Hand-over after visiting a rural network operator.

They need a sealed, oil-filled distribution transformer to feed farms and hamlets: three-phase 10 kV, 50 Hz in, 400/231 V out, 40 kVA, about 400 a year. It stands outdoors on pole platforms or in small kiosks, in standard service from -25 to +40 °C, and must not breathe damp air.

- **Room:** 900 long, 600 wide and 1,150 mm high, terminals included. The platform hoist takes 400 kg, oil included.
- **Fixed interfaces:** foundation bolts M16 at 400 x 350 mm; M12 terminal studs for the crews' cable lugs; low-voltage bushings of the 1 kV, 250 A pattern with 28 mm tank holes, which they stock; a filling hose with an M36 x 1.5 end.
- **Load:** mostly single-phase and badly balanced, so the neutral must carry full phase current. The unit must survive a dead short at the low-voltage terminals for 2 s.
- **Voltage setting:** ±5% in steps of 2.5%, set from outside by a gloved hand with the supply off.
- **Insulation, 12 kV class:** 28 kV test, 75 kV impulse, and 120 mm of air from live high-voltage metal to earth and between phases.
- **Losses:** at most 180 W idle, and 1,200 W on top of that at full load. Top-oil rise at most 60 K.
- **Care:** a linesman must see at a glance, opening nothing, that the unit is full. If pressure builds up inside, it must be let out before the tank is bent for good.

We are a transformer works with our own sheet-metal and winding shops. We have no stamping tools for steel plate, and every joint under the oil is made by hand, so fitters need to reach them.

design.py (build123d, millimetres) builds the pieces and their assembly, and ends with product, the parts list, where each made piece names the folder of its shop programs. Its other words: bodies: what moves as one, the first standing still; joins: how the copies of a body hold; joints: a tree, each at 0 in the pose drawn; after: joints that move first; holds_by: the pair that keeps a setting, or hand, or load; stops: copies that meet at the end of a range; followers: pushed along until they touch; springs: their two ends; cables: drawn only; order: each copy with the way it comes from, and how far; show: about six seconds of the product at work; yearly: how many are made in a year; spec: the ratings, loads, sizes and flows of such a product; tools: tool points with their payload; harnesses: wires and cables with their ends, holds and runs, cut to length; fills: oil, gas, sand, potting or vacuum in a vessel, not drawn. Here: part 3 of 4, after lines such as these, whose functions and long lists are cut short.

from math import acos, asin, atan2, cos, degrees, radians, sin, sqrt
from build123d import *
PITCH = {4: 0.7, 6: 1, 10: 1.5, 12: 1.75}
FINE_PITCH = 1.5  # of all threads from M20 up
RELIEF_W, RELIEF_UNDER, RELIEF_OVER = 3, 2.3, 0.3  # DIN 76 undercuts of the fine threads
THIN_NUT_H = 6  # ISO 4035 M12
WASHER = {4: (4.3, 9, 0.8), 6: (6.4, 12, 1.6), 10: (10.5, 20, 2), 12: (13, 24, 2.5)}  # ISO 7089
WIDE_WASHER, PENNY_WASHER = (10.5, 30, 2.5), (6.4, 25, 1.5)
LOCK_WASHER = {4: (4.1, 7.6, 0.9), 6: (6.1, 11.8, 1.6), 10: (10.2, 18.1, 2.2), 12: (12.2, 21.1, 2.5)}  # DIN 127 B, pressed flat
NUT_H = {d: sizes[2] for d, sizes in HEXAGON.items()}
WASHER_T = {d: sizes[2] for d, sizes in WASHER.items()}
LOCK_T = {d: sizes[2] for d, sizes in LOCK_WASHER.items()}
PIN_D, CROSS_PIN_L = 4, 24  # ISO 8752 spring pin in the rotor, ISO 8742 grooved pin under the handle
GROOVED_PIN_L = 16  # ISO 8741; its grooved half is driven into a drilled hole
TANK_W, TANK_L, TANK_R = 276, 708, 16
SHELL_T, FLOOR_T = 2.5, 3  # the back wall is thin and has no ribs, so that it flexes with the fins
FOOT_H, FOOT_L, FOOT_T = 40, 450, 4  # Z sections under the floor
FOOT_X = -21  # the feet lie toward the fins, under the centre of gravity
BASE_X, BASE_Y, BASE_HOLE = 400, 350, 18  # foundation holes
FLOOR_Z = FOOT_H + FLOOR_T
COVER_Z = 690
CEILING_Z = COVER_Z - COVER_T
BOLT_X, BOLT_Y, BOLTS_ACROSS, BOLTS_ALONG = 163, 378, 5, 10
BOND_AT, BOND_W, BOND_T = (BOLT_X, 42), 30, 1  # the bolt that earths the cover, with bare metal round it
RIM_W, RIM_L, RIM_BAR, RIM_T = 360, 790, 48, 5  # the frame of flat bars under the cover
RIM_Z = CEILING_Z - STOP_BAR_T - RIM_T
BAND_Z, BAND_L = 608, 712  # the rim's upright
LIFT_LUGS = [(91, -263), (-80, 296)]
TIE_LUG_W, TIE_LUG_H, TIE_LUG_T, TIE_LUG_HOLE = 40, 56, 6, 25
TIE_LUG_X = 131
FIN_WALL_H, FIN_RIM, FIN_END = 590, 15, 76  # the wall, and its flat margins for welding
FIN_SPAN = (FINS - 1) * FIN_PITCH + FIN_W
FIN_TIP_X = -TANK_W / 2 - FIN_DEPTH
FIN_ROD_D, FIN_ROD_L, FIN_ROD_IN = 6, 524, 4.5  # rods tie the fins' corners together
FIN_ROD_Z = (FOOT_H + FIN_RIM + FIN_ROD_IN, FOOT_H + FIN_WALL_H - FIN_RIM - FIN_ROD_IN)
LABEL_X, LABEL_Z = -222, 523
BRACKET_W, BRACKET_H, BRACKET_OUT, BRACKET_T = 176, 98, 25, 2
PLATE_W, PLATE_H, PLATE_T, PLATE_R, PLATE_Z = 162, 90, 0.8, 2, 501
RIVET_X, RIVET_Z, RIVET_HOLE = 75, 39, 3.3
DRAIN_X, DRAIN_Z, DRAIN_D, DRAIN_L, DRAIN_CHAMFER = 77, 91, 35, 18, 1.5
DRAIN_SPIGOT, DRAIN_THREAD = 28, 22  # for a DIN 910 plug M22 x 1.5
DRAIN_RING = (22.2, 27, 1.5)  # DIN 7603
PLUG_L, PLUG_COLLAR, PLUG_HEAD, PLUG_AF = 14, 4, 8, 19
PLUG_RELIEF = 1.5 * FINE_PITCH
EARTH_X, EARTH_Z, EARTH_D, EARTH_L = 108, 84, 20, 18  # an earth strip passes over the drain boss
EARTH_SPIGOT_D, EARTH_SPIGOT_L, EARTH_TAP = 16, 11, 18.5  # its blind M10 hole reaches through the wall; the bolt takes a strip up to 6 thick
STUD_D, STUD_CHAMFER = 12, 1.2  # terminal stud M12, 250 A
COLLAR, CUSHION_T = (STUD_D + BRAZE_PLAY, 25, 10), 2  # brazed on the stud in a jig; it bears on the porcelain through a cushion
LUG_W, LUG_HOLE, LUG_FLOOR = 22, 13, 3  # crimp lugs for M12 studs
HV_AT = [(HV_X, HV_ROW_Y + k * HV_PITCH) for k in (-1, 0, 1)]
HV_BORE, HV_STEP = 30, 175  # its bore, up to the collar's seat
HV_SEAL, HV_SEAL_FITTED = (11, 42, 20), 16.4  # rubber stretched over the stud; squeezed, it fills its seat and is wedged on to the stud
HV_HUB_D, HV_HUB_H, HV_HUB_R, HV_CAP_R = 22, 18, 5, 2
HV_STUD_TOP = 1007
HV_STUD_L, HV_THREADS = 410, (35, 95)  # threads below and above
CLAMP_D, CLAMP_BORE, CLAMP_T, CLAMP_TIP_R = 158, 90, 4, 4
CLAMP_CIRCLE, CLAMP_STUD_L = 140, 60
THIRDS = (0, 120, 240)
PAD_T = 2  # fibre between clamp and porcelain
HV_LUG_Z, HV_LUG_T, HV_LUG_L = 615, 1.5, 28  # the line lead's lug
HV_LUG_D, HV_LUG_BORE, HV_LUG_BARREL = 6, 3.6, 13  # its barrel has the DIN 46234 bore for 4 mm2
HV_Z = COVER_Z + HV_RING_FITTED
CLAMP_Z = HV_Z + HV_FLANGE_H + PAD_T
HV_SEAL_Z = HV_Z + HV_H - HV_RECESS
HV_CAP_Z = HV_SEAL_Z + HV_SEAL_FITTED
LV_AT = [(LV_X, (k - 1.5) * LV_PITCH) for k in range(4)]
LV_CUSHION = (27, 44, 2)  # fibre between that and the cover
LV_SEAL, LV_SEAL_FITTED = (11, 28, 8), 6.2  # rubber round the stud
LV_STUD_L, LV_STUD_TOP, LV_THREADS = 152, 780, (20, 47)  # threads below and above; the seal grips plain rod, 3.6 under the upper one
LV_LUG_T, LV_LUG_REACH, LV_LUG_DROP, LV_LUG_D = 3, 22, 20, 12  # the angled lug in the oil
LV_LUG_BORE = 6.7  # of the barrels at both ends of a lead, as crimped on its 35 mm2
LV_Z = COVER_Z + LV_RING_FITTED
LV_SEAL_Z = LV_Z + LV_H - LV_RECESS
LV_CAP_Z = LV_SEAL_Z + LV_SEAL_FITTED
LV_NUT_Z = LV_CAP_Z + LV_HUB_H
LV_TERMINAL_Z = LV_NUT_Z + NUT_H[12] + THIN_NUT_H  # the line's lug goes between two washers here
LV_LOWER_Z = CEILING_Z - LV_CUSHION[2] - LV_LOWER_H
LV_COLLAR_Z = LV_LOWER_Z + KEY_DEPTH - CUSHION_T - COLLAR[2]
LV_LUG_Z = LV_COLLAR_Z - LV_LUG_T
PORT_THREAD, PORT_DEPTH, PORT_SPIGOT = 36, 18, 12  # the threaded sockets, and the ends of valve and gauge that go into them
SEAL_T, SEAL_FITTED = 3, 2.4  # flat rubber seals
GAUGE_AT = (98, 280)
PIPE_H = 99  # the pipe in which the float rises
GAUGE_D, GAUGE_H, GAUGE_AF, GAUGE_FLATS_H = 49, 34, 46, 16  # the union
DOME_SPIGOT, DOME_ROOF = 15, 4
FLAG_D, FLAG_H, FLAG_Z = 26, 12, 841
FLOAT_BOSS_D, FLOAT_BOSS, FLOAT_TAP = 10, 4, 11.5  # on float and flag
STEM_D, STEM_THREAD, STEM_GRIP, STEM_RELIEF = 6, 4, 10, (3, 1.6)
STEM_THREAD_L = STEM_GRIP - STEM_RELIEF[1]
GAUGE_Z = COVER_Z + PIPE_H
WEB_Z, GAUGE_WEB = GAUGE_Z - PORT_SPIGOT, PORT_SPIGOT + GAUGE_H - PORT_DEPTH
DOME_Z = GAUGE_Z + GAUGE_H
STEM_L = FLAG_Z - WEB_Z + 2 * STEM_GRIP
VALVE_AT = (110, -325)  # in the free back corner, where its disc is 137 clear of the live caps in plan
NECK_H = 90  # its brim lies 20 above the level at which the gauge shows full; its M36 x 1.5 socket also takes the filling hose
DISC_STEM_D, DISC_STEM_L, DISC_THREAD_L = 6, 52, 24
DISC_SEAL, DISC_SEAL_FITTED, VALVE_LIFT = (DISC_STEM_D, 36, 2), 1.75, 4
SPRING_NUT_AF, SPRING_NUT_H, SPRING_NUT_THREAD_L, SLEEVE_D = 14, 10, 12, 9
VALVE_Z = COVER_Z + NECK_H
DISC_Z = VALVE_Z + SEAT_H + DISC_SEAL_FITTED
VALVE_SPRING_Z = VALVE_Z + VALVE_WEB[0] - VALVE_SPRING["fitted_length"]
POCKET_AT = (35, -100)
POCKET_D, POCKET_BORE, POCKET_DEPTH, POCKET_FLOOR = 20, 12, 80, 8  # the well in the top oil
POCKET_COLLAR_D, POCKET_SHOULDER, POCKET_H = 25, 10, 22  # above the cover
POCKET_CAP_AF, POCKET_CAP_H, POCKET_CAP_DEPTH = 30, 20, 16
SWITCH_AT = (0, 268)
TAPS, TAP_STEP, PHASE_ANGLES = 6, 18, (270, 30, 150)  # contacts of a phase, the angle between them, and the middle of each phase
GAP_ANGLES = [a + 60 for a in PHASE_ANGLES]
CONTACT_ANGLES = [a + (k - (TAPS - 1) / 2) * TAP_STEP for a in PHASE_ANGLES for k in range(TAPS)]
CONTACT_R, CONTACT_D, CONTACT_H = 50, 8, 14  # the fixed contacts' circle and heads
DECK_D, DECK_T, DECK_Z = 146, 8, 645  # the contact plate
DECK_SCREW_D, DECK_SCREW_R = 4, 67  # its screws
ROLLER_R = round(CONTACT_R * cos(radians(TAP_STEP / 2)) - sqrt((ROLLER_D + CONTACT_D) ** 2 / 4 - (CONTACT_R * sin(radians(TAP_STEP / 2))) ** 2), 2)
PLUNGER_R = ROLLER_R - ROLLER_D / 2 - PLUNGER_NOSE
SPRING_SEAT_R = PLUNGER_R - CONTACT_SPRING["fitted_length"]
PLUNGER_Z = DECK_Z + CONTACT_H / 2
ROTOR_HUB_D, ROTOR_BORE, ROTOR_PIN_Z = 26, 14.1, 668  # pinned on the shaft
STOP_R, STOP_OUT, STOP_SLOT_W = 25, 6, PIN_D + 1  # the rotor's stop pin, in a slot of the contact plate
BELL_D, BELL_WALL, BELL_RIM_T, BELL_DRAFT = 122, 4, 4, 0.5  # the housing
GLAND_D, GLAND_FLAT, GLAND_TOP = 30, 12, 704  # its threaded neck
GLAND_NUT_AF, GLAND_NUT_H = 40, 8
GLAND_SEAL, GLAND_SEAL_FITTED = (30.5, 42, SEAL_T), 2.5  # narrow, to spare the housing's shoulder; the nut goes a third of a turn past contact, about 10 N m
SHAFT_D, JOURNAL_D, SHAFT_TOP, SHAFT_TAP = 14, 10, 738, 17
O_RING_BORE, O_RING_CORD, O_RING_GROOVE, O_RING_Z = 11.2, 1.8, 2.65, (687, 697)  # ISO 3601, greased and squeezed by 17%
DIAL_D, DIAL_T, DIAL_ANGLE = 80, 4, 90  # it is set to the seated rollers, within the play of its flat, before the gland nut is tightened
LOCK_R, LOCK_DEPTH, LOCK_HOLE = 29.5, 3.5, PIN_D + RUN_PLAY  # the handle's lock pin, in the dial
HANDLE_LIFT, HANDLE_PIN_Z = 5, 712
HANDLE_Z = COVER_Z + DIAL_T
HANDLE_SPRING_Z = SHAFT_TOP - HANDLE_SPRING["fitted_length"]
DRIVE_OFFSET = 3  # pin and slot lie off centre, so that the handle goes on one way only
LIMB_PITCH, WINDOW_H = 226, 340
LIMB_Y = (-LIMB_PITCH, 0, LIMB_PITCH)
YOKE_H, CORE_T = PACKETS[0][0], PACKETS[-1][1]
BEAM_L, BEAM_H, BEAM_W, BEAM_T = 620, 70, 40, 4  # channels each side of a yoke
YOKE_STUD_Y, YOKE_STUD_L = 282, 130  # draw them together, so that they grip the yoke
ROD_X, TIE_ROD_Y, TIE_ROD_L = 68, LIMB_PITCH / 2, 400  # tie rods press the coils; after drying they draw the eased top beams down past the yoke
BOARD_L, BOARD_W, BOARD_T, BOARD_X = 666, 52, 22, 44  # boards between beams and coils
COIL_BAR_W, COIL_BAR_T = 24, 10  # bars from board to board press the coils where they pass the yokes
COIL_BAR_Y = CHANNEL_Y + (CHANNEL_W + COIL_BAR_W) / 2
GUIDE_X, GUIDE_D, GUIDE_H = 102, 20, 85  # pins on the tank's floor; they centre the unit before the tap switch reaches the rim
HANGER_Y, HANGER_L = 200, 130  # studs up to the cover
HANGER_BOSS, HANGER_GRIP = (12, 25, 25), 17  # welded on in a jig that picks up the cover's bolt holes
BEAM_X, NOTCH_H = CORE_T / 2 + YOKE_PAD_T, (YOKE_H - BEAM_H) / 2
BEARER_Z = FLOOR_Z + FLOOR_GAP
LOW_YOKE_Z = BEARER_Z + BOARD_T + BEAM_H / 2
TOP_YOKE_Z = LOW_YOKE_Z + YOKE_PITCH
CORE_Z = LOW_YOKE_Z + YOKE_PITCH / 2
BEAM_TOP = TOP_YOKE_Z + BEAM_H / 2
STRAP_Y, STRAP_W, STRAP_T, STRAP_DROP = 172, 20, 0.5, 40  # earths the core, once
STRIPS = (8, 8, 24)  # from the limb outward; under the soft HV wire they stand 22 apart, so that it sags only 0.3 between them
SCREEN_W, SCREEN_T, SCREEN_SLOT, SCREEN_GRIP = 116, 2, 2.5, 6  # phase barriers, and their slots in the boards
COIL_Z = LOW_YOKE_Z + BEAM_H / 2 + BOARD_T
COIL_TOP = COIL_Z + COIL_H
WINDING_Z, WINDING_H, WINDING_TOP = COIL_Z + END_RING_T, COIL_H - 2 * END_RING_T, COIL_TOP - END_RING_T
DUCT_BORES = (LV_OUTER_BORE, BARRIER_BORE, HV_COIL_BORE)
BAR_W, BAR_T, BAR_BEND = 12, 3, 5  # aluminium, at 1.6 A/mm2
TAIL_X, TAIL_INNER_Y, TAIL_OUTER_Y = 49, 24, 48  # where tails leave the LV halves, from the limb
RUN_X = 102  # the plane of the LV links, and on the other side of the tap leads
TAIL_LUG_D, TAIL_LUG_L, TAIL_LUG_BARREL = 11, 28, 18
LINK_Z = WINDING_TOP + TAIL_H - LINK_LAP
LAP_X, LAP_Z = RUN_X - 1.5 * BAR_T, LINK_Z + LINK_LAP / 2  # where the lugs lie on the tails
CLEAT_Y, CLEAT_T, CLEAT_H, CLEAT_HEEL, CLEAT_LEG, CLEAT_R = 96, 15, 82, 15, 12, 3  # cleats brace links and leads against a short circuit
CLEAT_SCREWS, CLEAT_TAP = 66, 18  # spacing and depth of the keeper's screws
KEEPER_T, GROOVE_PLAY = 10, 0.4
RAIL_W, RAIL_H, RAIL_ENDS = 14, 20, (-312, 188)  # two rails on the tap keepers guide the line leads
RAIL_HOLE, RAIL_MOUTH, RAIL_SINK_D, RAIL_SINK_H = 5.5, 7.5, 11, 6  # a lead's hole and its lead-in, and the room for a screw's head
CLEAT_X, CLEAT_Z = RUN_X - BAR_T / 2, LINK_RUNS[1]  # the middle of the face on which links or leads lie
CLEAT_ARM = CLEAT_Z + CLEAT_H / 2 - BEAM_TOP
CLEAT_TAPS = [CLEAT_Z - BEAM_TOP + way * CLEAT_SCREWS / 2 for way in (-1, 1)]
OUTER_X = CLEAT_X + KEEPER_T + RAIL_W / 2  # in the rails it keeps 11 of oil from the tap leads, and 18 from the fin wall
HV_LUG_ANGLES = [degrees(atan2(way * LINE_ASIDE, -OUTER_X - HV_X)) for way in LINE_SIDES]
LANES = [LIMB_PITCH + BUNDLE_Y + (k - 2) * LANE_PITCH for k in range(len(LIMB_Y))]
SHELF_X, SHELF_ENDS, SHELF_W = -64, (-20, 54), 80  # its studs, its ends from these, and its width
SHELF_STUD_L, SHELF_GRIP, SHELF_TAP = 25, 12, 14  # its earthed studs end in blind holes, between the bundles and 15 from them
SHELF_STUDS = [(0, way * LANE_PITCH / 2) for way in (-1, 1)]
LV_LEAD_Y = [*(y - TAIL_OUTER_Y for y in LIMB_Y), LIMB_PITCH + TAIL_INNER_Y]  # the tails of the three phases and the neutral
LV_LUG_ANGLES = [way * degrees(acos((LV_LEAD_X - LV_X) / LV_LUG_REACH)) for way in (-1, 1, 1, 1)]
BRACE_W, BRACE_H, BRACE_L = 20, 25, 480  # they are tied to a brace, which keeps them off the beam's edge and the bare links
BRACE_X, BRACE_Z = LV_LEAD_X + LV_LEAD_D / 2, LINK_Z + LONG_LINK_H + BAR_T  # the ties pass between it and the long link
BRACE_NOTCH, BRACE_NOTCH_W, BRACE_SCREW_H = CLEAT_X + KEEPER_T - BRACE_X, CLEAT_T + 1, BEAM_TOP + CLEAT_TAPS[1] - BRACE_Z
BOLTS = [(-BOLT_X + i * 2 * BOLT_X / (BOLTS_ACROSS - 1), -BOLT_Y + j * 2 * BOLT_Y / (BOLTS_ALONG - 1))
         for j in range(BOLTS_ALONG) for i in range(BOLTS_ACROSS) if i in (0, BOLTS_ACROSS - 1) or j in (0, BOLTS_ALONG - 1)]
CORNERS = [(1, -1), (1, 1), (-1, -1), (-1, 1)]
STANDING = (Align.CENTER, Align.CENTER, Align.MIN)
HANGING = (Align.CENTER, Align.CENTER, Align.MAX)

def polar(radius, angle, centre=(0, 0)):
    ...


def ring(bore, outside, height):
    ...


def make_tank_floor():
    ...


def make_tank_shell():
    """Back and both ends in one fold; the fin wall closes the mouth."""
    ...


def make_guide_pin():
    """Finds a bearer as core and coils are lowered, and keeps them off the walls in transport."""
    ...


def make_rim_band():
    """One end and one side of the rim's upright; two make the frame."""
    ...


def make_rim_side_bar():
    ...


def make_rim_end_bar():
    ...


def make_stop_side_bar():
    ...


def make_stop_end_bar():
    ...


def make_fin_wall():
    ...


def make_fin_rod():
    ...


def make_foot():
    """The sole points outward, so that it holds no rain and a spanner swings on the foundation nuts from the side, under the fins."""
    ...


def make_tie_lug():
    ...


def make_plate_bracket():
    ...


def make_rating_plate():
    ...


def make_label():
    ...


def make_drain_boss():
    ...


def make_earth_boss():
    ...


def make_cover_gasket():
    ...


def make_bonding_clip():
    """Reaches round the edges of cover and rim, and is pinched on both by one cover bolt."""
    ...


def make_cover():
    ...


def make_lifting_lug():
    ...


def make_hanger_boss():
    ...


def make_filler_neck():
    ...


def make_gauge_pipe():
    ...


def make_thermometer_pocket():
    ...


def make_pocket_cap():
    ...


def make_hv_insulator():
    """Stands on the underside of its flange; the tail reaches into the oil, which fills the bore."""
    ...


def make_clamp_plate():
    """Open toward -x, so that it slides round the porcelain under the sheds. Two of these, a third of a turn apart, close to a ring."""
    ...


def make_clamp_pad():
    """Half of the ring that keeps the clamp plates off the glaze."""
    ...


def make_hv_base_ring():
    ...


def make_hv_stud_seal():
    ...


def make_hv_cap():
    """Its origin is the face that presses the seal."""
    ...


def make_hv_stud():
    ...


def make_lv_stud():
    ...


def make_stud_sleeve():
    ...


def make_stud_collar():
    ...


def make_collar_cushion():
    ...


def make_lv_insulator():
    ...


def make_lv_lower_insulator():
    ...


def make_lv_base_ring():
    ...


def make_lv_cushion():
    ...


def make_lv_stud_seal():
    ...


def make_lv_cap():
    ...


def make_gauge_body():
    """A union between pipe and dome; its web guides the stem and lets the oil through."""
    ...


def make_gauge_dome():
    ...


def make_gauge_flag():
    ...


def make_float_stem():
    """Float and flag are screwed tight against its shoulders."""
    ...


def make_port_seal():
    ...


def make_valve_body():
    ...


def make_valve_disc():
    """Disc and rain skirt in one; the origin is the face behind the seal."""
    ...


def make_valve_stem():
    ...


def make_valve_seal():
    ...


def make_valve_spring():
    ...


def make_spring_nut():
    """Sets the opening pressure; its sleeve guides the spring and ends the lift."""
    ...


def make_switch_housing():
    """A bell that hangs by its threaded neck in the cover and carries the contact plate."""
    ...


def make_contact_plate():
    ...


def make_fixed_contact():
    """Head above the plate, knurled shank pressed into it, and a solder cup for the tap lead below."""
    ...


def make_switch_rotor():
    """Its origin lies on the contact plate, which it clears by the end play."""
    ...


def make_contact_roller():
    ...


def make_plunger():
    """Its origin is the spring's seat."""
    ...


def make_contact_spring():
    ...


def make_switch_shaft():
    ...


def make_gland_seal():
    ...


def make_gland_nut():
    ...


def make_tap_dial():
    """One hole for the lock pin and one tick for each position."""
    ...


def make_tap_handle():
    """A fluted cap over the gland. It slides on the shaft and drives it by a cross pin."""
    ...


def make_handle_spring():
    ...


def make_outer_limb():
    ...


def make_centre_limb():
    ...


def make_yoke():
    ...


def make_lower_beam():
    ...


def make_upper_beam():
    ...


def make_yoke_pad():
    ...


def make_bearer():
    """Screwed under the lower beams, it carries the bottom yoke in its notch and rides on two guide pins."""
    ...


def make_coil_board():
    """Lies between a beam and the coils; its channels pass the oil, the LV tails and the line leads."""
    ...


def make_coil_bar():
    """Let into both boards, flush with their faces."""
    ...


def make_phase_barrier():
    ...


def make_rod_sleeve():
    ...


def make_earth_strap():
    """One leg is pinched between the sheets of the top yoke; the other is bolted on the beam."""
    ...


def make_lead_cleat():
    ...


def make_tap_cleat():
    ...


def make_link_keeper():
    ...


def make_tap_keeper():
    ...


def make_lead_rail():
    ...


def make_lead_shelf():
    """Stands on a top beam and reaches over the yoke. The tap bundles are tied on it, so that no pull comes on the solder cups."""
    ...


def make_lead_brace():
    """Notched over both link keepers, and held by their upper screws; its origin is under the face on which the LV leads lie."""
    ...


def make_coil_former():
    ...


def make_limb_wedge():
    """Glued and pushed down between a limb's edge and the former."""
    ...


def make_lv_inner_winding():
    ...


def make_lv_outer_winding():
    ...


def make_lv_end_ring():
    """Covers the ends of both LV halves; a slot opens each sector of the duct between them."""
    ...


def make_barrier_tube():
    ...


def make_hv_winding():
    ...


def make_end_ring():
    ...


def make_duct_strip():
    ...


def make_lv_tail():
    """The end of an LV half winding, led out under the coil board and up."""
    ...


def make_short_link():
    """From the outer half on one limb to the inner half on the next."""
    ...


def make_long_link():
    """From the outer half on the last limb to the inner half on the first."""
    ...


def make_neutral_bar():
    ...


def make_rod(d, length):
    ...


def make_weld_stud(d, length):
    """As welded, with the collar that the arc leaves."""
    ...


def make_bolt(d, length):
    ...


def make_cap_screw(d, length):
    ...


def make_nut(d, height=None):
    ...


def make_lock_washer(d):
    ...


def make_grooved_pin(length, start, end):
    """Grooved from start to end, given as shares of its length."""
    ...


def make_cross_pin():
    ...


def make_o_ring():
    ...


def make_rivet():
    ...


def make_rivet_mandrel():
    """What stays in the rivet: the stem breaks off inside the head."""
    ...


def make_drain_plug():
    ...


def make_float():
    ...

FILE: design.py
def make_hv_lug():
    with BuildPart() as part:
        with BuildSketch():
            Circle(LUG_W / 2)
            Rectangle(HV_LUG_L - HV_LUG_BARREL + 2, HV_LUG_D - 1, align=(Align.MIN, Align.CENTER))
        extrude(amount=HV_LUG_T)
        Hole(LUG_HOLE / 2)
        with Locations(Plane((HV_LUG_L, 0, HV_LUG_T / 2), z_dir=(1, 0, 0))):
            Cylinder(HV_LUG_D / 2, HV_LUG_BARREL, align=HANGING)
            Cylinder(HV_LUG_BORE / 2, HV_LUG_BARREL - LUG_FLOOR, align=HANGING, mode=Mode.SUBTRACT)
    return part.part


def make_lv_lug():
    """An angled lug: the barrel hangs beside the stud."""
    with BuildPart() as part:
        with BuildSketch():
            Circle(LUG_W / 2)
            with Locations((LV_LUG_REACH / 2, 0)):
                SlotCenterToCenter(LV_LUG_REACH, LV_LUG_D + 2)
        extrude(amount=LV_LUG_T)
        Hole(LUG_HOLE / 2)
        with Locations((LV_LUG_REACH, 0, -LV_LUG_DROP)):
            Cylinder(LV_LUG_D / 2, LV_LUG_DROP, align=STANDING)
            Cylinder(LV_LUG_BORE / 2, LV_LUG_DROP - LUG_FLOOR, align=STANDING, mode=Mode.SUBTRACT)
    return part.part


def make_tail_lug():
    with BuildPart() as part:
        with BuildSketch():
            Circle(BAR_W / 2 + 1)
            Rectangle(TAIL_LUG_L - TAIL_LUG_BARREL + 2, TAIL_LUG_D - 1, align=(Align.MIN, Align.CENTER))
        extrude(amount=LV_LUG_T)
        with Locations(Plane((TAIL_LUG_L, 0, TAIL_LUG_D / 2), z_dir=(1, 0, 0))):
            Cylinder(TAIL_LUG_D / 2 - 0.2, TAIL_LUG_BARREL, align=HANGING)
            Cylinder(LV_LUG_BORE / 2, TAIL_LUG_BARREL - LUG_FLOOR, align=HANGING, mode=Mode.SUBTRACT)
    return part.part


if __name__ == "__main__":
    FLIP, TURN = Rot(180, 0, 0), Rot(0, 0, 180)
    TO_FRONT, TO_RIGHT = Rot(90, 0, 0), Rot(0, 90, 0)  # a piece's z then points to -y, or to +x
    ON_EDGE = Plane.YZ.location
    BOTH = (Location(), TURN)
    nut6, nut10, nut12, thin_nut12 = make_nut(6), make_nut(10), make_nut(12), make_nut(12, THIN_NUT_H)
    washer4, washer6, washer10, washer12 = (ring(*sizes) for sizes in WASHER.values())
    lock4, lock6, lock10, lock12 = (make_lock_washer(d) for d in LOCK_WASHER)
    grooved_pin = make_grooved_pin(GROOVED_PIN_L, 1 / 2, 1)

    def at(places, piece):
        return [place * piece for place in places]

    def row(points, *heights):
        return [Pos(x, y, z) for z in heights for x, y in points]

    def lifted(places, by):
        return [place * Pos(0, 0, by) for place in places]

    def radial(radius):
        return [Pos(*SWITCH_AT, PLUNGER_Z) * Rot(0, 0, a) * Pos(radius, 0, 0) * TO_RIGHT for a in PHASE_ANGLES]

    plate_face = Pos(0, -TANK_L / 2 - BRACKET_OUT, PLATE_Z) * TO_FRONT
    rivets = [plate_face * Pos(i * RIVET_X, j * RIVET_Z, PLATE_T) for i, j in CORNERS]
    drain = Pos(DRAIN_X, -TANK_L / 2, DRAIN_Z) * TO_FRONT
    earths = [side * Pos(EARTH_X, -TANK_L / 2, EARTH_Z) * TO_FRONT for side in BOTH]
    bolt_seats = [Pos(*bolt, COVER_Z + BOND_T * (bolt == BOND_AT)) for bolt in BOLTS]
    nut_seats = [Pos(*bolt, RIM_Z - BOND_T * (bolt == BOND_AT) - LOCK_T[10]) for bolt in BOLTS]
    clamp_studs = [polar(CLAMP_CIRCLE / 2, a, centre) for centre in HV_AT for a in THIRDS]
    hangers = [(i * ROD_X, j * HANGER_Y) for i, j in CORNERS]
    tie_rods = [(i * ROD_X, j * TIE_ROD_Y) for i, j in CORNERS]
    yoke_studs = row([(0, -YOKE_STUD_Y), (0, YOKE_STUD_Y)], LOW_YOKE_Z, TOP_YOKE_Z)
    yoke_seats = [stud * side * TO_RIGHT * Pos(0, 0, BEAM_X + BEAM_T) for side in BOTH for stud in yoke_studs]
    tie_seats = [p * FLIP for p in row(tie_rods, COIL_Z - BOARD_T - BEAM_T)] + row(tie_rods, COIL_TOP + BOARD_T + BEAM_T)
    frame_seats = yoke_seats + tie_seats + row(hangers, BEARER_Z + BOARD_T + BEAM_T)
    cleats = [side * Pos(ROD_X, y, BEAM_TOP) for side in BOTH for y in (-CLEAT_Y, CLEAT_Y)]
    keepers = [p * Pos(CLEAT_X - ROD_X, 0, CLEAT_Z - BEAM_TOP) * Rot(0, -90, 0) for p in cleats]
    shelf_seat = Pos(SHELF_X, LANES[1], BEAM_TOP)
    shelf_studs = [shelf_seat * p for p in row(SHELF_STUDS, 0)]
    strap = Pos(ROD_X, STRAP_Y, BEAM_TOP)
    limbs = [(0, y) for y in LIMB_Y]
    strips = [Pos(0, y, WINDING_Z) * Rot(0, 0, 360 / count * k) * Pos(bore / 2, 0, 0) for y in LIMB_Y for bore, count in zip(DUCT_BORES, STRIPS) for k in range(count)]
    tails = [(TAIL_X, y + off) for y in LIMB_Y for off in (-TAIL_OUTER_Y, -TAIL_INNER_Y, TAIL_INNER_Y, TAIL_OUTER_Y)]
    rails = [Pos(-OUTER_X, 0, BEAM_TOP + z) for z in CLEAT_TAPS]
    rail_seats = [p * Pos(RAIL_SINK_H - RAIL_W / 2, y) * TURN * TO_RIGHT for p in rails for y in (-CLEAT_Y, CLEAT_Y)]
    brace_seats = [Pos(BRACE_X + BRACE_W, y, BRACE_Z + BRACE_SCREW_H) * TO_RIGHT for y in (-CLEAT_Y, CLEAT_Y)]
    deck_seats = row([polar(DECK_SCREW_R, a, SWITCH_AT) for a in GAP_ANGLES], DECK_Z + BELL_RIM_T)
    collars = row(HV_AT, HV_Z + HV_STEP - CUSHION_T - COLLAR[2]) + row(LV_AT, LV_COLLAR_Z)

    assembly = Compound(children=[
        Pos(0, 0, FOOT_H) * make_tank_floor(),  # Tank floor-1

        *at([Pos(i * GUIDE_X, j * HANGER_Y, FLOOR_Z) for i, j in CORNERS], make_guide_pin()),  # Guide pin
        Pos(0, 0, FLOOR_Z) * make_tank_shell(),  # Tank shell-1
        *at(lifted(BOTH, BAND_Z), make_rim_band()),  # Rim band
        *at([side * Pos((RIM_W - RIM_BAR) / 2, 0, RIM_Z) for side in BOTH], make_rim_side_bar()),  # Rim side bar
        *at([side * Pos(0, (RIM_L - RIM_BAR) / 2, RIM_Z) for side in BOTH], make_rim_end_bar()),  # Rim end bar
        *at([side * Pos(BOLT_X, 0, RIM_Z + RIM_T) for side in BOTH], make_stop_side_bar()),  # Stop side bar
        *at([side * Pos(0, BOLT_Y, RIM_Z + RIM_T) for side in BOTH], make_stop_end_bar()),  # Stop end bar
        Pos(-TANK_W / 2, -FIN_SPAN / 2 - FIN_END, FOOT_H) * Rot(0, 0, 90) * make_fin_wall(),  # Fin wall-1
        *at([Pos(FIN_TIP_X - FIN_ROD_D / 2, 0, z) * TO_FRONT for z in FIN_ROD_Z], make_fin_rod()),  # Fin rod
        *at([Pos(FOOT_X, 0) * side * Pos(0, BASE_Y / 2) for side in BOTH], make_foot()),  # Foot
        *at([Pos(i * TIE_LUG_X, j * (RIM_L - TIE_LUG_W) / 2, RIM_Z) * FLIP * ON_EDGE for i, j in CORNERS], make_tie_lug()),  # Tie lug
        plate_face * FLIP * make_plate_bracket(),  # Plate bracket-1
        plate_face * make_rating_plate(),  # Rating plate-1
        *at(rivets, make_rivet()),  # Rivet
        *at(rivets, make_rivet_mandrel()),  # Rivet mandrel
        Pos(LABEL_X, -FIN_SPAN / 2, LABEL_Z) * TO_FRONT * make_label(),  # Label-1
        drain * make_drain_boss(),  # Drain boss-1
        drain * Pos(0, 0, DRAIN_L) * ring(*DRAIN_RING),  # Drain ring-1
        drain * Pos(0, 0, DRAIN_L + DRAIN_RING[2]) * make_drain_plug(),  # Drain plug-1
        *at(earths, make_earth_boss()),  # Earth boss
        *at(lifted(earths, EARTH_L) + lifted(earths, EARTH_L + WASHER_T[10]), washer10),  # Earth washer
        *at(lifted(earths, EARTH_L + 2 * WASHER_T[10]), make_bolt(10, 20)),  # Earth bolt
        Pos(0, 0, RIM_Z + RIM_T) * make_cover_gasket(),  # Cover gasket-1

        Pos(0, 0, CEILING_Z) * make_cover(),  # Cover-1
        Pos(*BOND_AT, (RIM_Z + COVER_Z) / 2) * make_bonding_clip(),  # Bonding clip-1
        *at(bolt_seats, ring(*WIDE_WASHER)),  # Cover washer
        *at(lifted(bolt_seats, WIDE_WASHER[2]), make_bolt(10, 35)),  # Cover bolt
        *at(nut_seats, lock10),  # Lock washer
        *at(lifted(nut_seats, -NUT_H[10]), nut10),  # Cover nut
        *at([p * ON_EDGE for p in row(LIFT_LUGS, COVER_Z)], make_lifting_lug()),  # Lifting lug
        *at(row(hangers, CEILING_Z - HANGER_BOSS[2]), make_hanger_boss()),  # Hanger boss
        Pos(*VALVE_AT, COVER_Z) * make_filler_neck(),  # Filler neck-1
        Pos(*GAUGE_AT, COVER_Z) * make_gauge_pipe(),  # Gauge pipe-1
        Pos(*POCKET_AT, COVER_Z) * make_thermometer_pocket(),  # Thermometer pocket-1
        Pos(*POCKET_AT, COVER_Z + POCKET_SHOULDER) * make_pocket_cap(),  # Pocket cap-1

        *at([p * FLIP for p in row(clamp_studs, COVER_Z)], make_weld_stud(10, CLAMP_STUD_L)),  # Clamp stud
        *at(row(HV_AT, COVER_Z), make_hv_base_ring()),  # HV base ring
        *at(row(HV_AT, HV_Z), make_hv_insulator()),  # HV insulator
        *at([p * side for side in BOTH for p in row(HV_AT, CLAMP_Z - PAD_T)], make_clamp_pad()),  # Clamp pad
        *at(row(HV_AT, CLAMP_Z) + [p * Rot(0, 0, THIRDS[2]) for p in row(HV_AT, CLAMP_Z + CLAMP_T)], make_clamp_plate()),  # Clamp plate
        *at(row(clamp_studs, CLAMP_Z + 2 * CLAMP_T), washer10),  # Clamp washer
        *at(row(clamp_studs, CLAMP_Z + 2 * CLAMP_T + WASHER_T[10]), lock10),  # Clamp lock washer
        *at(row(clamp_studs, CLAMP_Z + 2 * CLAMP_T + WASHER_T[10] + LOCK_T[10]), nut10),  # Clamp nut
        *at(row(HV_AT, HV_STUD_TOP - HV_STUD_L), make_hv_stud()),  # HV stud
        *at(row(HV_AT, HV_LUG_Z + HV_LUG_T + NUT_H[12]), make_stud_sleeve()),  # Stud sleeve
        *at(collars, make_stud_collar()),  # Stud collar
        *at(lifted(collars, COLLAR[2]), make_collar_cushion()),  # Collar cushion
        *at(row(HV_AT, HV_SEAL_Z - (HV_SEAL[2] - HV_SEAL_FITTED) / 2), make_hv_stud_seal()),  # HV stud seal
        *at(row(HV_AT, HV_CAP_Z), make_hv_cap()),  # HV cap
        *at(row(HV_AT, *[HV_CAP_Z + HV_HUB_H + k * NUT_H[12] for k in range(3)], HV_LUG_Z + HV_LUG_T, HV_LUG_Z - NUT_H[12]), nut12),  # HV nut
        *at(row(HV_AT, HV_LUG_Z - NUT_H[12] - THIN_NUT_H), thin_nut12),  # HV lock nut
        *at([p * Rot(0, 0, a) for p, a in zip(row(HV_AT, HV_LUG_Z), HV_LUG_ANGLES)], make_hv_lug()),  # HV lug
        *at(row(LV_AT, COVER_Z), make_lv_base_ring()),  # LV base ring
        *at(row(LV_AT, LV_Z), make_lv_insulator()),  # LV insulator
        *at(row(LV_AT, CEILING_Z - LV_CUSHION[2]), make_lv_cushion()),  # LV cushion
        *at(row(LV_AT, LV_LOWER_Z), make_lv_lower_insulator()),  # LV lower insulator
        *at(row(LV_AT, LV_STUD_TOP - LV_STUD_L), make_lv_stud()),  # LV stud
        *at(row(LV_AT, LV_SEAL_Z - (LV_SEAL[2] - LV_SEAL_FITTED) / 2), make_lv_stud_seal()),  # LV stud seal
        *at(row(LV_AT, LV_CAP_Z), make_lv_cap()),  # LV cap
        *at(row(LV_AT, LV_NUT_Z, LV_LUG_Z - WASHER_T[12] - LOCK_T[12] - NUT_H[12], LV_TERMINAL_Z + 2 * WASHER_T[12]), nut12),  # LV nut
        *at(row(LV_AT, LV_NUT_Z + NUT_H[12]), thin_nut12),  # LV lock nut
        *at(row(LV_AT, LV_LUG_Z - WASHER_T[12], LV_TERMINAL_Z, LV_TERMINAL_Z + WASHER_T[12]), washer12),  # LV washer
        *at([p * Rot(0, 0, a) for p, a in zip(row(LV_AT, LV_LUG_Z), LV_LUG_ANGLES)], make_lv_lug()),  # LV lug
        *at(row(LV_AT, LV_LUG_Z - WASHER_T[12] - LOCK_T[12]), lock12),  # Lug lock washer

        Pos(*GAUGE_AT, GAUGE_Z) * make_gauge_body(),  # Gauge body-1
        *at(lifted([Pos(*GAUGE_AT, DOME_Z), Pos(*VALVE_AT, VALVE_Z), Pos(*GAUGE_AT, GAUGE_Z)], -SEAL_FITTED), make_port_seal()),  # Port seal
        Pos(*GAUGE_AT, DOME_Z) * make_gauge_dome(),  # Gauge dome-1
        Pos(*GAUGE_AT, WEB_Z) * make_float(),  # Float-1
        Pos(*GAUGE_AT, WEB_Z - STEM_GRIP) * make_float_stem(),  # Float stem-1
        Pos(*GAUGE_AT, FLAG_Z) * make_gauge_flag(),  # Gauge flag-1
        Pos(*VALVE_AT, VALVE_Z) * make_valve_body(),  # Valve body-1
        Pos(*VALVE_AT, DISC_Z) * make_valve_disc(),  # Valve disc-1
        Pos(*VALVE_AT, DISC_Z) * make_valve_stem(),  # Valve stem-1
        Pos(*VALVE_AT, DISC_Z - DISC_SEAL[2]) * make_valve_seal(),  # Valve seal-1
        Pos(*VALVE_AT, VALVE_SPRING_Z) * make_valve_spring(),  # Valve spring-1
        Pos(*VALVE_AT, VALVE_SPRING_Z - SPRING_NUT_H) * make_spring_nut(),  # Spring nut-1
        Pos(*VALVE_AT, VALVE_SPRING_Z - SPRING_NUT_H - NUT_H[6]) * nut6,  # Valve lock nut-1

        Pos(*SWITCH_AT, DECK_Z) * make_switch_housing(),  # Switch housing-1
        Pos(*SWITCH_AT, DECK_Z) * make_contact_plate(),  # Contact plate-1
        *at(deck_seats, washer4),  # Switch washer
        *at(lifted(deck_seats, WASHER_T[4]), lock4),  # Switch lock washer
        *at(lifted(deck_seats, WASHER_T[4] + LOCK_T[4]), make_cap_screw(DECK_SCREW_D, 14)),  # Switch screw
        *at([Pos(*SWITCH_AT, DECK_Z) * Rot(0, 0, a) * Pos(CONTACT_R, 0) for a in CONTACT_ANGLES], make_fixed_contact()),  # Fixed contact
        Pos(*SWITCH_AT, DECK_Z) * make_switch_rotor(),  # Switch rotor-1
        Pos(*SWITCH_AT, DECK_Z) * make_switch_shaft(),  # Switch shaft-1
        Pos(*SWITCH_AT, ROTOR_PIN_Z) * TO_RIGHT * Pos(0, 0, CROSS_PIN_L / 2) * make_cross_pin(),  # Cross pin-1
        Pos(*SWITCH_AT, HANDLE_PIN_Z) * TO_RIGHT * Pos(0, 0, DRIVE_OFFSET - CROSS_PIN_L / 2) * make_grooved_pin(CROSS_PIN_L, 1 / 3, 2 / 3),  # Drive pin-1
        Pos(*polar(STOP_R, GAP_ANGLES[1], SWITCH_AT), DECK_Z - STOP_OUT) * grooved_pin,  # Stop pin-1
        *at(row([SWITCH_AT], *O_RING_Z), make_o_ring()),  # O-ring
        *at(row([polar(ROLLER_R, a, SWITCH_AT) for a in PHASE_ANGLES], DECK_Z), make_contact_roller()),  # Contact roller
        *at(radial(PLUNGER_R), make_plunger()),  # Plunger
        *at(radial(SPRING_SEAT_R), make_contact_spring()),  # Contact spring
        Pos(*SWITCH_AT, CEILING_Z - GLAND_SEAL_FITTED) * make_gland_seal(),  # Gland seal-1
        Pos(*SWITCH_AT, COVER_Z) * make_tap_dial(),  # Tap dial-1
        Pos(*SWITCH_AT, HANDLE_Z) * make_gland_nut(),  # Gland nut-1
        Pos(*SWITCH_AT, HANDLE_Z) * make_tap_handle(),  # Tap handle-1
        Pos(*polar(LOCK_R, DIAL_ANGLE, SWITCH_AT), HANDLE_Z - LOCK_DEPTH) * grooved_pin,  # Lock pin-1
        Pos(*SWITCH_AT, HANDLE_SPRING_Z) * make_handle_spring(),  # Handle spring-1
        Pos(*SWITCH_AT, SHAFT_TOP) * ring(*PENNY_WASHER),  # Handle washer-1
        Pos(*SWITCH_AT, SHAFT_TOP + PENNY_WASHER[2]) * lock6,  # Handle lock washer-1
        Pos(*SWITCH_AT, SHAFT_TOP + PENNY_WASHER[2] + LOCK_T[6]) * make_bolt(6, 16),  # Handle screw-1

        *at([Pos(0, 0, LOW_YOKE_Z) * FLIP, Pos(0, 0, TOP_YOKE_Z)], make_yoke()),  # Yoke
        *at([side * Pos(0, LIMB_PITCH, CORE_Z) for side in BOTH], make_outer_limb()),  # Outer limb
        Pos(0, 0, CORE_Z) * make_centre_limb(),  # Centre limb-1
        *at([side * Pos(CORE_T / 2, 0, z) for z in (LOW_YOKE_Z, TOP_YOKE_Z) for side in BOTH], make_yoke_pad()),  # Yoke pad
        *at([side * Pos(BEAM_X, 0, LOW_YOKE_Z) for side in BOTH], make_lower_beam()),  # Lower beam
        *at([side * Pos(BEAM_X, 0, TOP_YOKE_Z) for side in BOTH], make_upper_beam()),  # Upper beam
        *at([p * TO_RIGHT * Pos(0, 0, YOKE_STUD_L / 2) for p in yoke_studs], make_rod(10, YOKE_STUD_L)),  # Yoke stud
        *at(row(tie_rods, CORE_Z + TIE_ROD_L / 2), make_rod(10, TIE_ROD_L)),  # Tie rod
        *at(row(tie_rods, COIL_Z), make_rod_sleeve()),  # Rod sleeve
        *at(frame_seats, washer10),  # Frame washer
        *at(lifted(frame_seats, WASHER_T[10]), lock10),  # Frame lock washer
        *at(lifted(frame_seats, WASHER_T[10] + LOCK_T[10]), nut10),  # Frame nut
        *at([Pos(0, j * HANGER_Y, BEARER_Z) for j in (-1, 1)], make_bearer()),  # Bearer
        *at(row(hangers, BEARER_Z + BOARD_T / 2), washer10),  # Bearer washer
        *at([p * FLIP for p in row(hangers, BEARER_Z + BOARD_T / 2)], make_cap_screw(10, 30)),  # Bearer screw
        *at([side * Pos(BOARD_X, 0, z) * way for z, way in ((COIL_Z, Location()), (COIL_TOP, FLIP)) for side in BOTH], make_coil_board()),  # Coil board
        *at(row([(0, y + j * COIL_BAR_Y) for y in LIMB_Y for j in (-1, 1)], COIL_Z - COIL_BAR_T, COIL_TOP), make_coil_bar()),  # Coil bar
        *at([Pos(0, j * TIE_ROD_Y, COIL_Z - SCREEN_GRIP) for j in (-1, 1)], make_phase_barrier()),  # Phase barrier
        *at(row(limbs, COIL_Z), make_coil_former()),  # Coil former
        *at([p * side * Pos(0, YOKE_H / 2) for p in row(limbs, COIL_Z) for side in BOTH], make_limb_wedge()),  # Limb wedge
        *at(row(limbs, WINDING_Z), make_lv_inner_winding()),  # LV inner winding
        *at(row(limbs, WINDING_Z), make_lv_outer_winding()),  # LV outer winding
        *at(row(limbs, COIL_Z, WINDING_TOP), make_lv_end_ring()),  # LV end ring
        *at(row(limbs, COIL_Z), make_barrier_tube()),  # Barrier tube
        *at(row(limbs, WINDING_Z), make_hv_winding()),  # HV winding
        *at(row(limbs, COIL_Z, WINDING_TOP), make_end_ring()),  # End ring
        *at(strips, make_duct_strip()),  # Duct strip
        *at(row(tails, WINDING_TOP), make_lv_tail()),  # LV tail
        *at([Pos(RUN_X, y, LINK_Z) for y in LIMB_Y[:2]], make_short_link()),  # Short link
        Pos(RUN_X, 0, LINK_Z) * make_neutral_bar(),  # Neutral bar-1
        Pos(RUN_X, 0, LINK_Z) * make_long_link(),  # Long link-1
        *at([Plane((LAP_X, y, LAP_Z), x_dir=(0, 0, 1), z_dir=(-1, 0, 0)).location for y in LV_LEAD_Y], make_tail_lug()),  # Tail lug
        *at(cleats[:2], make_lead_cleat()),  # Lead cleat
        *at(cleats[2:], make_tap_cleat()),  # Tap cleat
        *at(keepers[:2], make_link_keeper()),  # Link keeper
        *at(keepers[2:], make_tap_keeper()),  # Tap keeper
        *at([p * Pos(-CLEAT_SCREWS / 2, 0, -KEEPER_T) * FLIP for p in keepers[:2]], make_bolt(6, 25)),  # Keeper screw
        *at(rails, make_lead_rail()),  # Lead rail
        Pos(BRACE_X, 0, BRACE_Z) * make_lead_brace(),  # Lead brace-1
        *at(rail_seats + brace_seats, make_cap_screw(6, 30)),  # Rail screw
        shelf_seat * make_lead_shelf(),  # Lead shelf-1
        *at(lifted(shelf_studs, SHELF_GRIP), make_rod(6, SHELF_STUD_L)),  # Shelf stud
        strap * make_earth_strap(),  # Earth strap-1
        *at(lifted(cleats, CLEAT_ARM) + lifted([strap], STRAP_T), washer6),  # Beam washer
        *at(lifted(cleats, CLEAT_ARM + WASHER_T[6]), make_bolt(6, 40)),  # Cleat bolt
        strap * Pos(0, 0, STRAP_T + WASHER_T[6]) * make_bolt(6, 16),  # Strap bolt-1
        *at(lifted([*cleats, strap, *shelf_studs], -BEAM_T - LOCK_T[6]), lock6),  # Beam lock washer
        *at(lifted([*cleats, strap, *shelf_studs], -BEAM_T - LOCK_T[6] - NUT_H[6]), nut6),  # Beam nut
        *at(row(hangers, CEILING_Z - HANGER_BOSS[2] + HANGER_GRIP), make_rod(12, HANGER_L)),  # Hanger stud
        *at(row(hangers, BEAM_TOP, BEAM_TOP - BEAM_T - WASHER_T[12]), washer12),  # Hanger washer
        *at(row(hangers, BEAM_TOP - BEAM_T - WASHER_T[12] - LOCK_T[12]), lock12),  # Hanger lock washer
        *at(row(hangers, CEILING_Z - HANGER_BOSS[2] - NUT_H[12], BEAM_TOP + WASHER_T[12], BEAM_TOP - BEAM_T - WASHER_T[12] - LOCK_T[12] - NUT_H[12]), nut12),  # Hanger nut
    ])


# ---- The product

UP, DOWN, RIGHT, LEFT, FRONT, BACK = [0, 0, 1], [0, 0, -1], [1, 0, 0], [-1, 0, 0], [0, -1, 0], [0, 1, 0]
PHASES, LUG_TAILS = (1, 2, 3), (1, 5, 9, 11)
FRAME_SET, BEAM_SET = ("Frame washer", "Frame lock washer", "Frame nut"), ("Beam lock washer", "Beam nut")
GREY, GLAZE, RUBBER, PAPER, BOARD, LAMINATE = "#aab9c1 paint", "#f4f4ec glaze", "black rubber", "#b98a55 paper", "#c9a570 paper", "#6b3f22 plastic"
STEEL, BRASS, NBR, CORE_STEEL = "mild steel S235", "brass C360", "rubber NBR", "grain-oriented electrical steel"
ZINC, STAINLESS = dict(material="zinc steel", finish="zinc steel"), dict(material="stainless steel 304", finish="stainless steel")


def some(name, *numbers):
    return [f"{name}-{n}" for n in numbers]


def every(name, last, first=1):
    return some(name, *range(first, last + 1))


def thread(male, d, z0, z1, at=(0, 0)):
    return {"male": male, "d": d, "pitch": PITCH.get(d, FINE_PITCH), "from": [*at, z0], "to": [*at, z1]}


def made(material, finish, *names):
    return {name: {"folder": name.lower().replace(" ", "_"), "material": material, "finish": finish} for name in names}


def bought(what, *names, **more):
    return {name: {"bought": what, **more} for name in names}


def joined(how, first, *others):
    return [[other, first, how] for other in others]


def put(copies, way=None, travel=None, **more):
    return {"put": [copies] if isinstance(copies, str) else copies, **({"from": way, "travel": travel} if way else {}), **more}


def in_channel(first, rise):
    """Steps for four nuts and their washers inside the beams, which come in from the beams' open sides."""
    return [put(some(name, n, n + 1), path=[[0, 0, rise], [side * 80, 0, 0]]) for name in FRAME_SET for n, side in ((first, 1), (first + 2, -1))]


def round_rim(name, rise):
    """Steps for what goes on each cover bolt, from the nearest edge."""
    ways = [(0, y / BOLT_Y) if abs(y) == BOLT_Y else (x / BOLT_X, 0) for x, y in BOLTS]
    return [put([f"{name}-{n}" for n, way in enumerate(ways, 1) if way == (i, j)], path=[[0, 0, rise], [180 * i, 180 * j, 0]]) for i, j in sorted(set(ways))]


def cable(d, finish, *points):
    return {"d": d, "finish": finish, "through": [["frame", list(point), way] for point, way in points]}

THREADS = {
    "Drain boss": [thread(False, DRAIN_THREAD, DRAIN_L, -SHELL_T)],
    "Drain plug": [thread(True, DRAIN_THREAD, -PLUG_RELIEF, -PLUG_L)],
    "Earth boss": [thread(False, 10, EARTH_L, EARTH_L - EARTH_TAP)],
    "Hanger boss": [thread(False, 12, 0, HANGER_BOSS[2])],
    "Clamp stud": [thread(True, 10, -10, -CLAMP_STUD_L)],
    "HV stud": [thread(True, STUD_D, 0, HV_THREADS[0]), thread(True, STUD_D, HV_STUD_L, HV_STUD_L - HV_THREADS[1])],
    "LV stud": [thread(True, STUD_D, 0, LV_THREADS[0]), thread(True, STUD_D, LV_STUD_L, LV_STUD_L - LV_THREADS[1])],
    "Filler neck": [thread(False, PORT_THREAD, NECK_H - SEAL_FITTED, NECK_H - PORT_DEPTH)],
    "Valve body": [thread(True, PORT_THREAD, -PORT_SPIGOT, -RELIEF_W)],
    "Valve stem": [thread(True, DISC_STEM_D, -DISC_STEM_L, DISC_THREAD_L - DISC_STEM_L)],
    "Spring nut": [thread(False, DISC_STEM_D, 0, SPRING_NUT_THREAD_L)],
    "Gauge pipe": [thread(False, PORT_THREAD, PIPE_H - SEAL_FITTED, PIPE_H - PORT_DEPTH)],
    "Gauge body": [thread(True, PORT_THREAD, -PORT_SPIGOT, -RELIEF_W), thread(False, PORT_THREAD, GAUGE_H - SEAL_FITTED, GAUGE_H - PORT_DEPTH + RELIEF_W)],
    "Gauge dome": [thread(True, PORT_THREAD, -DOME_SPIGOT, -RELIEF_W)],
    "Float stem": [thread(True, STEM_THREAD, 0, STEM_THREAD_L), thread(True, STEM_THREAD, STEM_L, STEM_L - STEM_THREAD_L)],
    "Float": [thread(False, STEM_THREAD, 0, -FLOAT_TAP)],
    "Gauge flag": [thread(False, STEM_THREAD, 0, FLOAT_TAP)],
    "Thermometer pocket": [thread(True, POCKET_D, POCKET_H, POCKET_SHOULDER + RELIEF_W)],
    "Pocket cap": [thread(False, POCKET_D, 0, POCKET_CAP_DEPTH - RELIEF_W)],
    "Switch housing": [thread(True, GLAND_D, GLAND_TOP - DECK_Z, COVER_Z - DECK_Z)],
    "Gland nut": [thread(False, GLAND_D, 0, GLAND_NUT_H)],
    "Contact plate": [thread(False, DECK_SCREW_D, 0, -DECK_T, polar(DECK_SCREW_R, a)) for a in GAP_ANGLES],
    "Switch shaft": [thread(False, 6, SHAFT_TOP - DECK_Z, SHAFT_TOP - DECK_Z - SHAFT_TAP)],
    "Lead shelf": [thread(False, 6, 0, SHELF_TAP, stud) for stud in SHELF_STUDS],
}

PIECES = {
    **made(STEEL, GREY, "Rim side bar", "Rim end bar", "Stop side bar", "Stop end bar", "Fin rod", "Foot", "Tie lug", "Plate bracket",
           "Guide pin", "Drain boss", "Earth boss", "Cover", "Lifting lug", "Hanger boss", "Filler neck", "Gauge pipe", "Thermometer pocket"),
    **made("structural steel S355", GREY, "Tank floor", "Tank shell", "Rim band"),  # they stay elastic when the valve lifts
    **made("structural steel S355MC", GREY, "Fin wall"),  # so does this, and it bears the tight folds at the fins' tips
    **made(STEEL, "#bcc9d2 zinc steel", "Clamp plate"),
    **made(STEEL, "#8c2a22 paint", "Lower beam", "Upper beam"),
    **made("brass C260", "#8f9852 varnish", "Rating plate"),
    **made("polyester film", "#e4ec3a plastic", "Label"),
    **made(NBR, RUBBER, "Cover gasket", "HV base ring", "HV stud seal", "LV base ring", "LV stud seal", "Port seal", "Valve seal", "Gland seal"),
    **made("porcelain", GLAZE, "HV insulator", "LV insulator", "LV lower insulator"),
    **made(BRASS, "brass", "HV stud", "LV stud", "Stud collar", "LV cap", "Pocket cap", "Gauge body", "Valve body", "Valve disc", "Valve stem", "Spring nut", "Gland nut"),
    **made(BRASS, "silver", "Fixed contact", "Contact roller"),
    **made(BRASS, "#e6e8de tin", "HV cap"),
    **made("vulcanised fibre", "#7d4a3e paper", "Clamp pad", "Collar cushion", "LV cushion"),
    **made("PSU", "clear", "Gauge dome"),  # polysulfone bears hot oil
    **made("acetal (POM)", "#e8303a plastic", "Gauge flag"),
    **made("acetal (POM)", "white plastic", "Float stem"),
    **made("spring steel", "spring steel", "Valve spring", "Contact spring"),
    **made("stainless steel 304", "stainless steel", "Handle spring", "Tap dial"),
    **made("aluminium 6061-T6", "aluminium", "Tap handle"),
    **made("BMC", "#d9d4c4 plastic", "Switch housing"),
    **made("phenolic laminate", LAMINATE, "Contact plate", "Switch rotor", "Plunger", "Lead cleat", "Link keeper", "Tap keeper", "Lead rail"),
    **made("G10 laminate", "#a9b46a plastic", "Switch shaft"),
    **made(CORE_STEEL, "dark grey steel", "Yoke", "Outer limb", "Centre limb"),
    **made("pressboard", BOARD, "Yoke pad", "Phase barrier", "End ring", "Duct strip", "Limb wedge", "Coil bar"),
    **made("laminated pressboard", BOARD, "Bearer", "Coil board", "LV end ring"),
    **made("insulation winding", BOARD, "Coil former", "Barrier tube", "Stud sleeve", "Rod sleeve"),
    **made("aluminium winding", PAPER, "LV inner winding", "LV outer winding", "HV winding"),
    **made("aluminium 1350", "aluminium", "LV tail", "Short link", "Neutral bar", "Long link"),
    **made("copper ETP", "tin", "Earth strap"),
    **made("brass C260", "tin", "Bonding clip"),
    **made("phenolic laminate", LAMINATE, "Tap cleat", "Lead shelf", "Lead brace"),
    **bought("ISO4017 M10x35", "Cover bolt"),
    **bought("ISO4017 M10x20", "Earth bolt"),
    **bought("ISO4017 M6x40", "Cleat bolt"),
    **bought("ISO4017 M6x25", "Keeper screw", material="PA6-GF30", finish="white plastic"),
    **bought("ISO4017 M6x16", "Strap bolt", "Handle screw"),
    **bought("ISO4762 M10x30", "Bearer screw"),
    **bought("ISO4762 M6x30", "Rail screw", material="PA6-GF30", finish="white plastic"),
    **bought("ISO4762 M4x14", "Switch screw"),
    **bought("ISO4032 M12", "HV nut", "LV nut", material="brass", finish="brass"),
    **bought("ISO4032 M12", "Hanger nut"),
    **bought("ISO4032 M10", "Cover nut", "Clamp nut", "Frame nut"),
    **bought("ISO4032 M6", "Beam nut", "Valve lock nut"),
    **bought("ISO4035 M12", "HV lock nut", "LV lock nut", material="brass", finish="brass"),
    **bought("ISO7089 M12", "LV washer", material="brass", finish="brass"),
    **bought("ISO7089 M12", "Hanger washer"),
    **bought("ISO7089 M10", "Earth washer", "Clamp washer", "Frame washer", "Bearer washer"),
    **bought("ISO7089 M6", "Beam washer"),
    **bought("ISO7089 M4", "Switch washer"),
    **bought(f"ROD M10x{YOKE_STUD_L}", "Yoke stud"),
    **bought(f"ROD M10x{TIE_ROD_L}", "Tie rod"),
    **bought(f"ROD M12x{HANGER_L}", "Hanger stud"),
    **bought(f"ROD M6x{SHELF_STUD_L}", "Shelf stud"),
    **bought(f"grooved pin ISO 8741 {PIN_D} x {GROOVED_PIN_L}, stainless", "Stop pin", "Lock pin", **STAINLESS, grams=1.6),
    **bought(f"grooved pin ISO 8742 {PIN_D} x {CROSS_PIN_L}, stainless", "Drive pin", **STAINLESS, grams=2.4),
    **bought(f"ORING {O_RING_BORE}x{O_RING_CORD}", "O-ring", material=NBR),
    **bought("large or penny washer ISO7093 M10, 30 x 2.5, zinc steel", "Cover washer", material="mild steel", finish="zinc steel", grams=12.2),
    **bought("large or penny washer M6, 25 x 1.5, zinc steel", "Handle washer", material="mild steel", finish="zinc steel", grams=5.4),
    **bought("spring lock washer M12, DIN 127 B, 12.2 x 21.1 x 2.5", "Lug lock washer", "Hanger lock washer", **ZINC, grams=4),
    **bought("spring lock washer M10, DIN 127 B, 10.2 x 18.1 x 2.2", "Lock washer", "Frame lock washer", "Clamp lock washer", **ZINC, grams=2.6),
    **bought("spring lock washer M6, DIN 127 B, 6.1 x 11.8 x 1.6", "Beam lock washer", "Handle lock washer", **ZINC, grams=0.9),
    **bought("spring lock washer M4, DIN 127 B, 4.1 x 7.6 x 0.9", "Switch lock washer", **ZINC, grams=0.2),
    **bought("slotted spring pin ISO 8752 4 x 24, heavy duty, martensitic stainless", "Cross pin", material="stainless steel 420", finish="stainless steel", grams=1.4),
    **bought("blind rivet ISO 15983 3.2 x 6, dome, stainless, grip 0.5 to 3", "Rivet", **STAINLESS, grams=0.45, set=True),
    **bought("blind rivet ISO 15983 3.2 x 6, dome, stainless, grip 0.5 to 3", "Rivet mandrel", **STAINLESS, grams=0.18),
    **bought("screw plug DIN910 M22x1.5, steel, hexagon head 19", "Drain plug", material=STEEL, finish=GREY, grams=76),
    **bought("flat sealing ring DIN 7603 22 x 27 x 1.5, copper, for M22", "Drain ring", material="copper, annealed", finish="copper", grams=2.5),
    **bought("weld stud M10 x 60, ISO 13918 RD, stainless A2-50", "Clamp stud", **STAINLESS, grams=33),
    **bought("crimp cable lug 4 mm2, M12, tinned copper", "HV lug", material="copper, tinned", finish="tin", grams=7),
    **bought("bimetal crimp cable lug 35 mm2, M12, angled 90 degrees, copper palm and aluminium barrel", "LV lug", material="copper, tinned", finish="tin", grams=16),
    **bought("crimp cable lug 35 mm2, blank palm, aluminium", "Tail lug", material="aluminium 1350", finish="aluminium", grams=4),
    **bought("level float 30 x 50, rigid closed-cell nitrile, M4 insert", "Float", material="rigid nitrile", finish="#e8303a plastic", grams=11),
}
for threaded, its_threads in THREADS.items():
    PIECES[threaded]["threads"] = its_threads

JOINS = [
    # Tank and cover: MAG welds, oil-tight where they bound the oil; the fin rods are tacked to each fin, and the clamp studs are drawn-arc welded.
    # The stop bars are pinned through the bolt holes, and welded along their outer edges only.
    *joined("weld", "Tank floor-1", "Tank shell-1", "Fin wall-1", *every("Foot", 2), *every("Guide pin", 4)),
    *joined("weld", "Tank shell-1", *every("Rim band", 2), "Fin wall-1", "Plate bracket-1", "Drain boss-1", *every("Earth boss", 2)),
    *joined("weld", "Rim band-1", "Rim band-2", "Fin wall-1", "Rim side bar-2", "Rim end bar-2"),
    *joined("weld", "Rim band-2", "Rim side bar-1", "Rim end bar-1"),
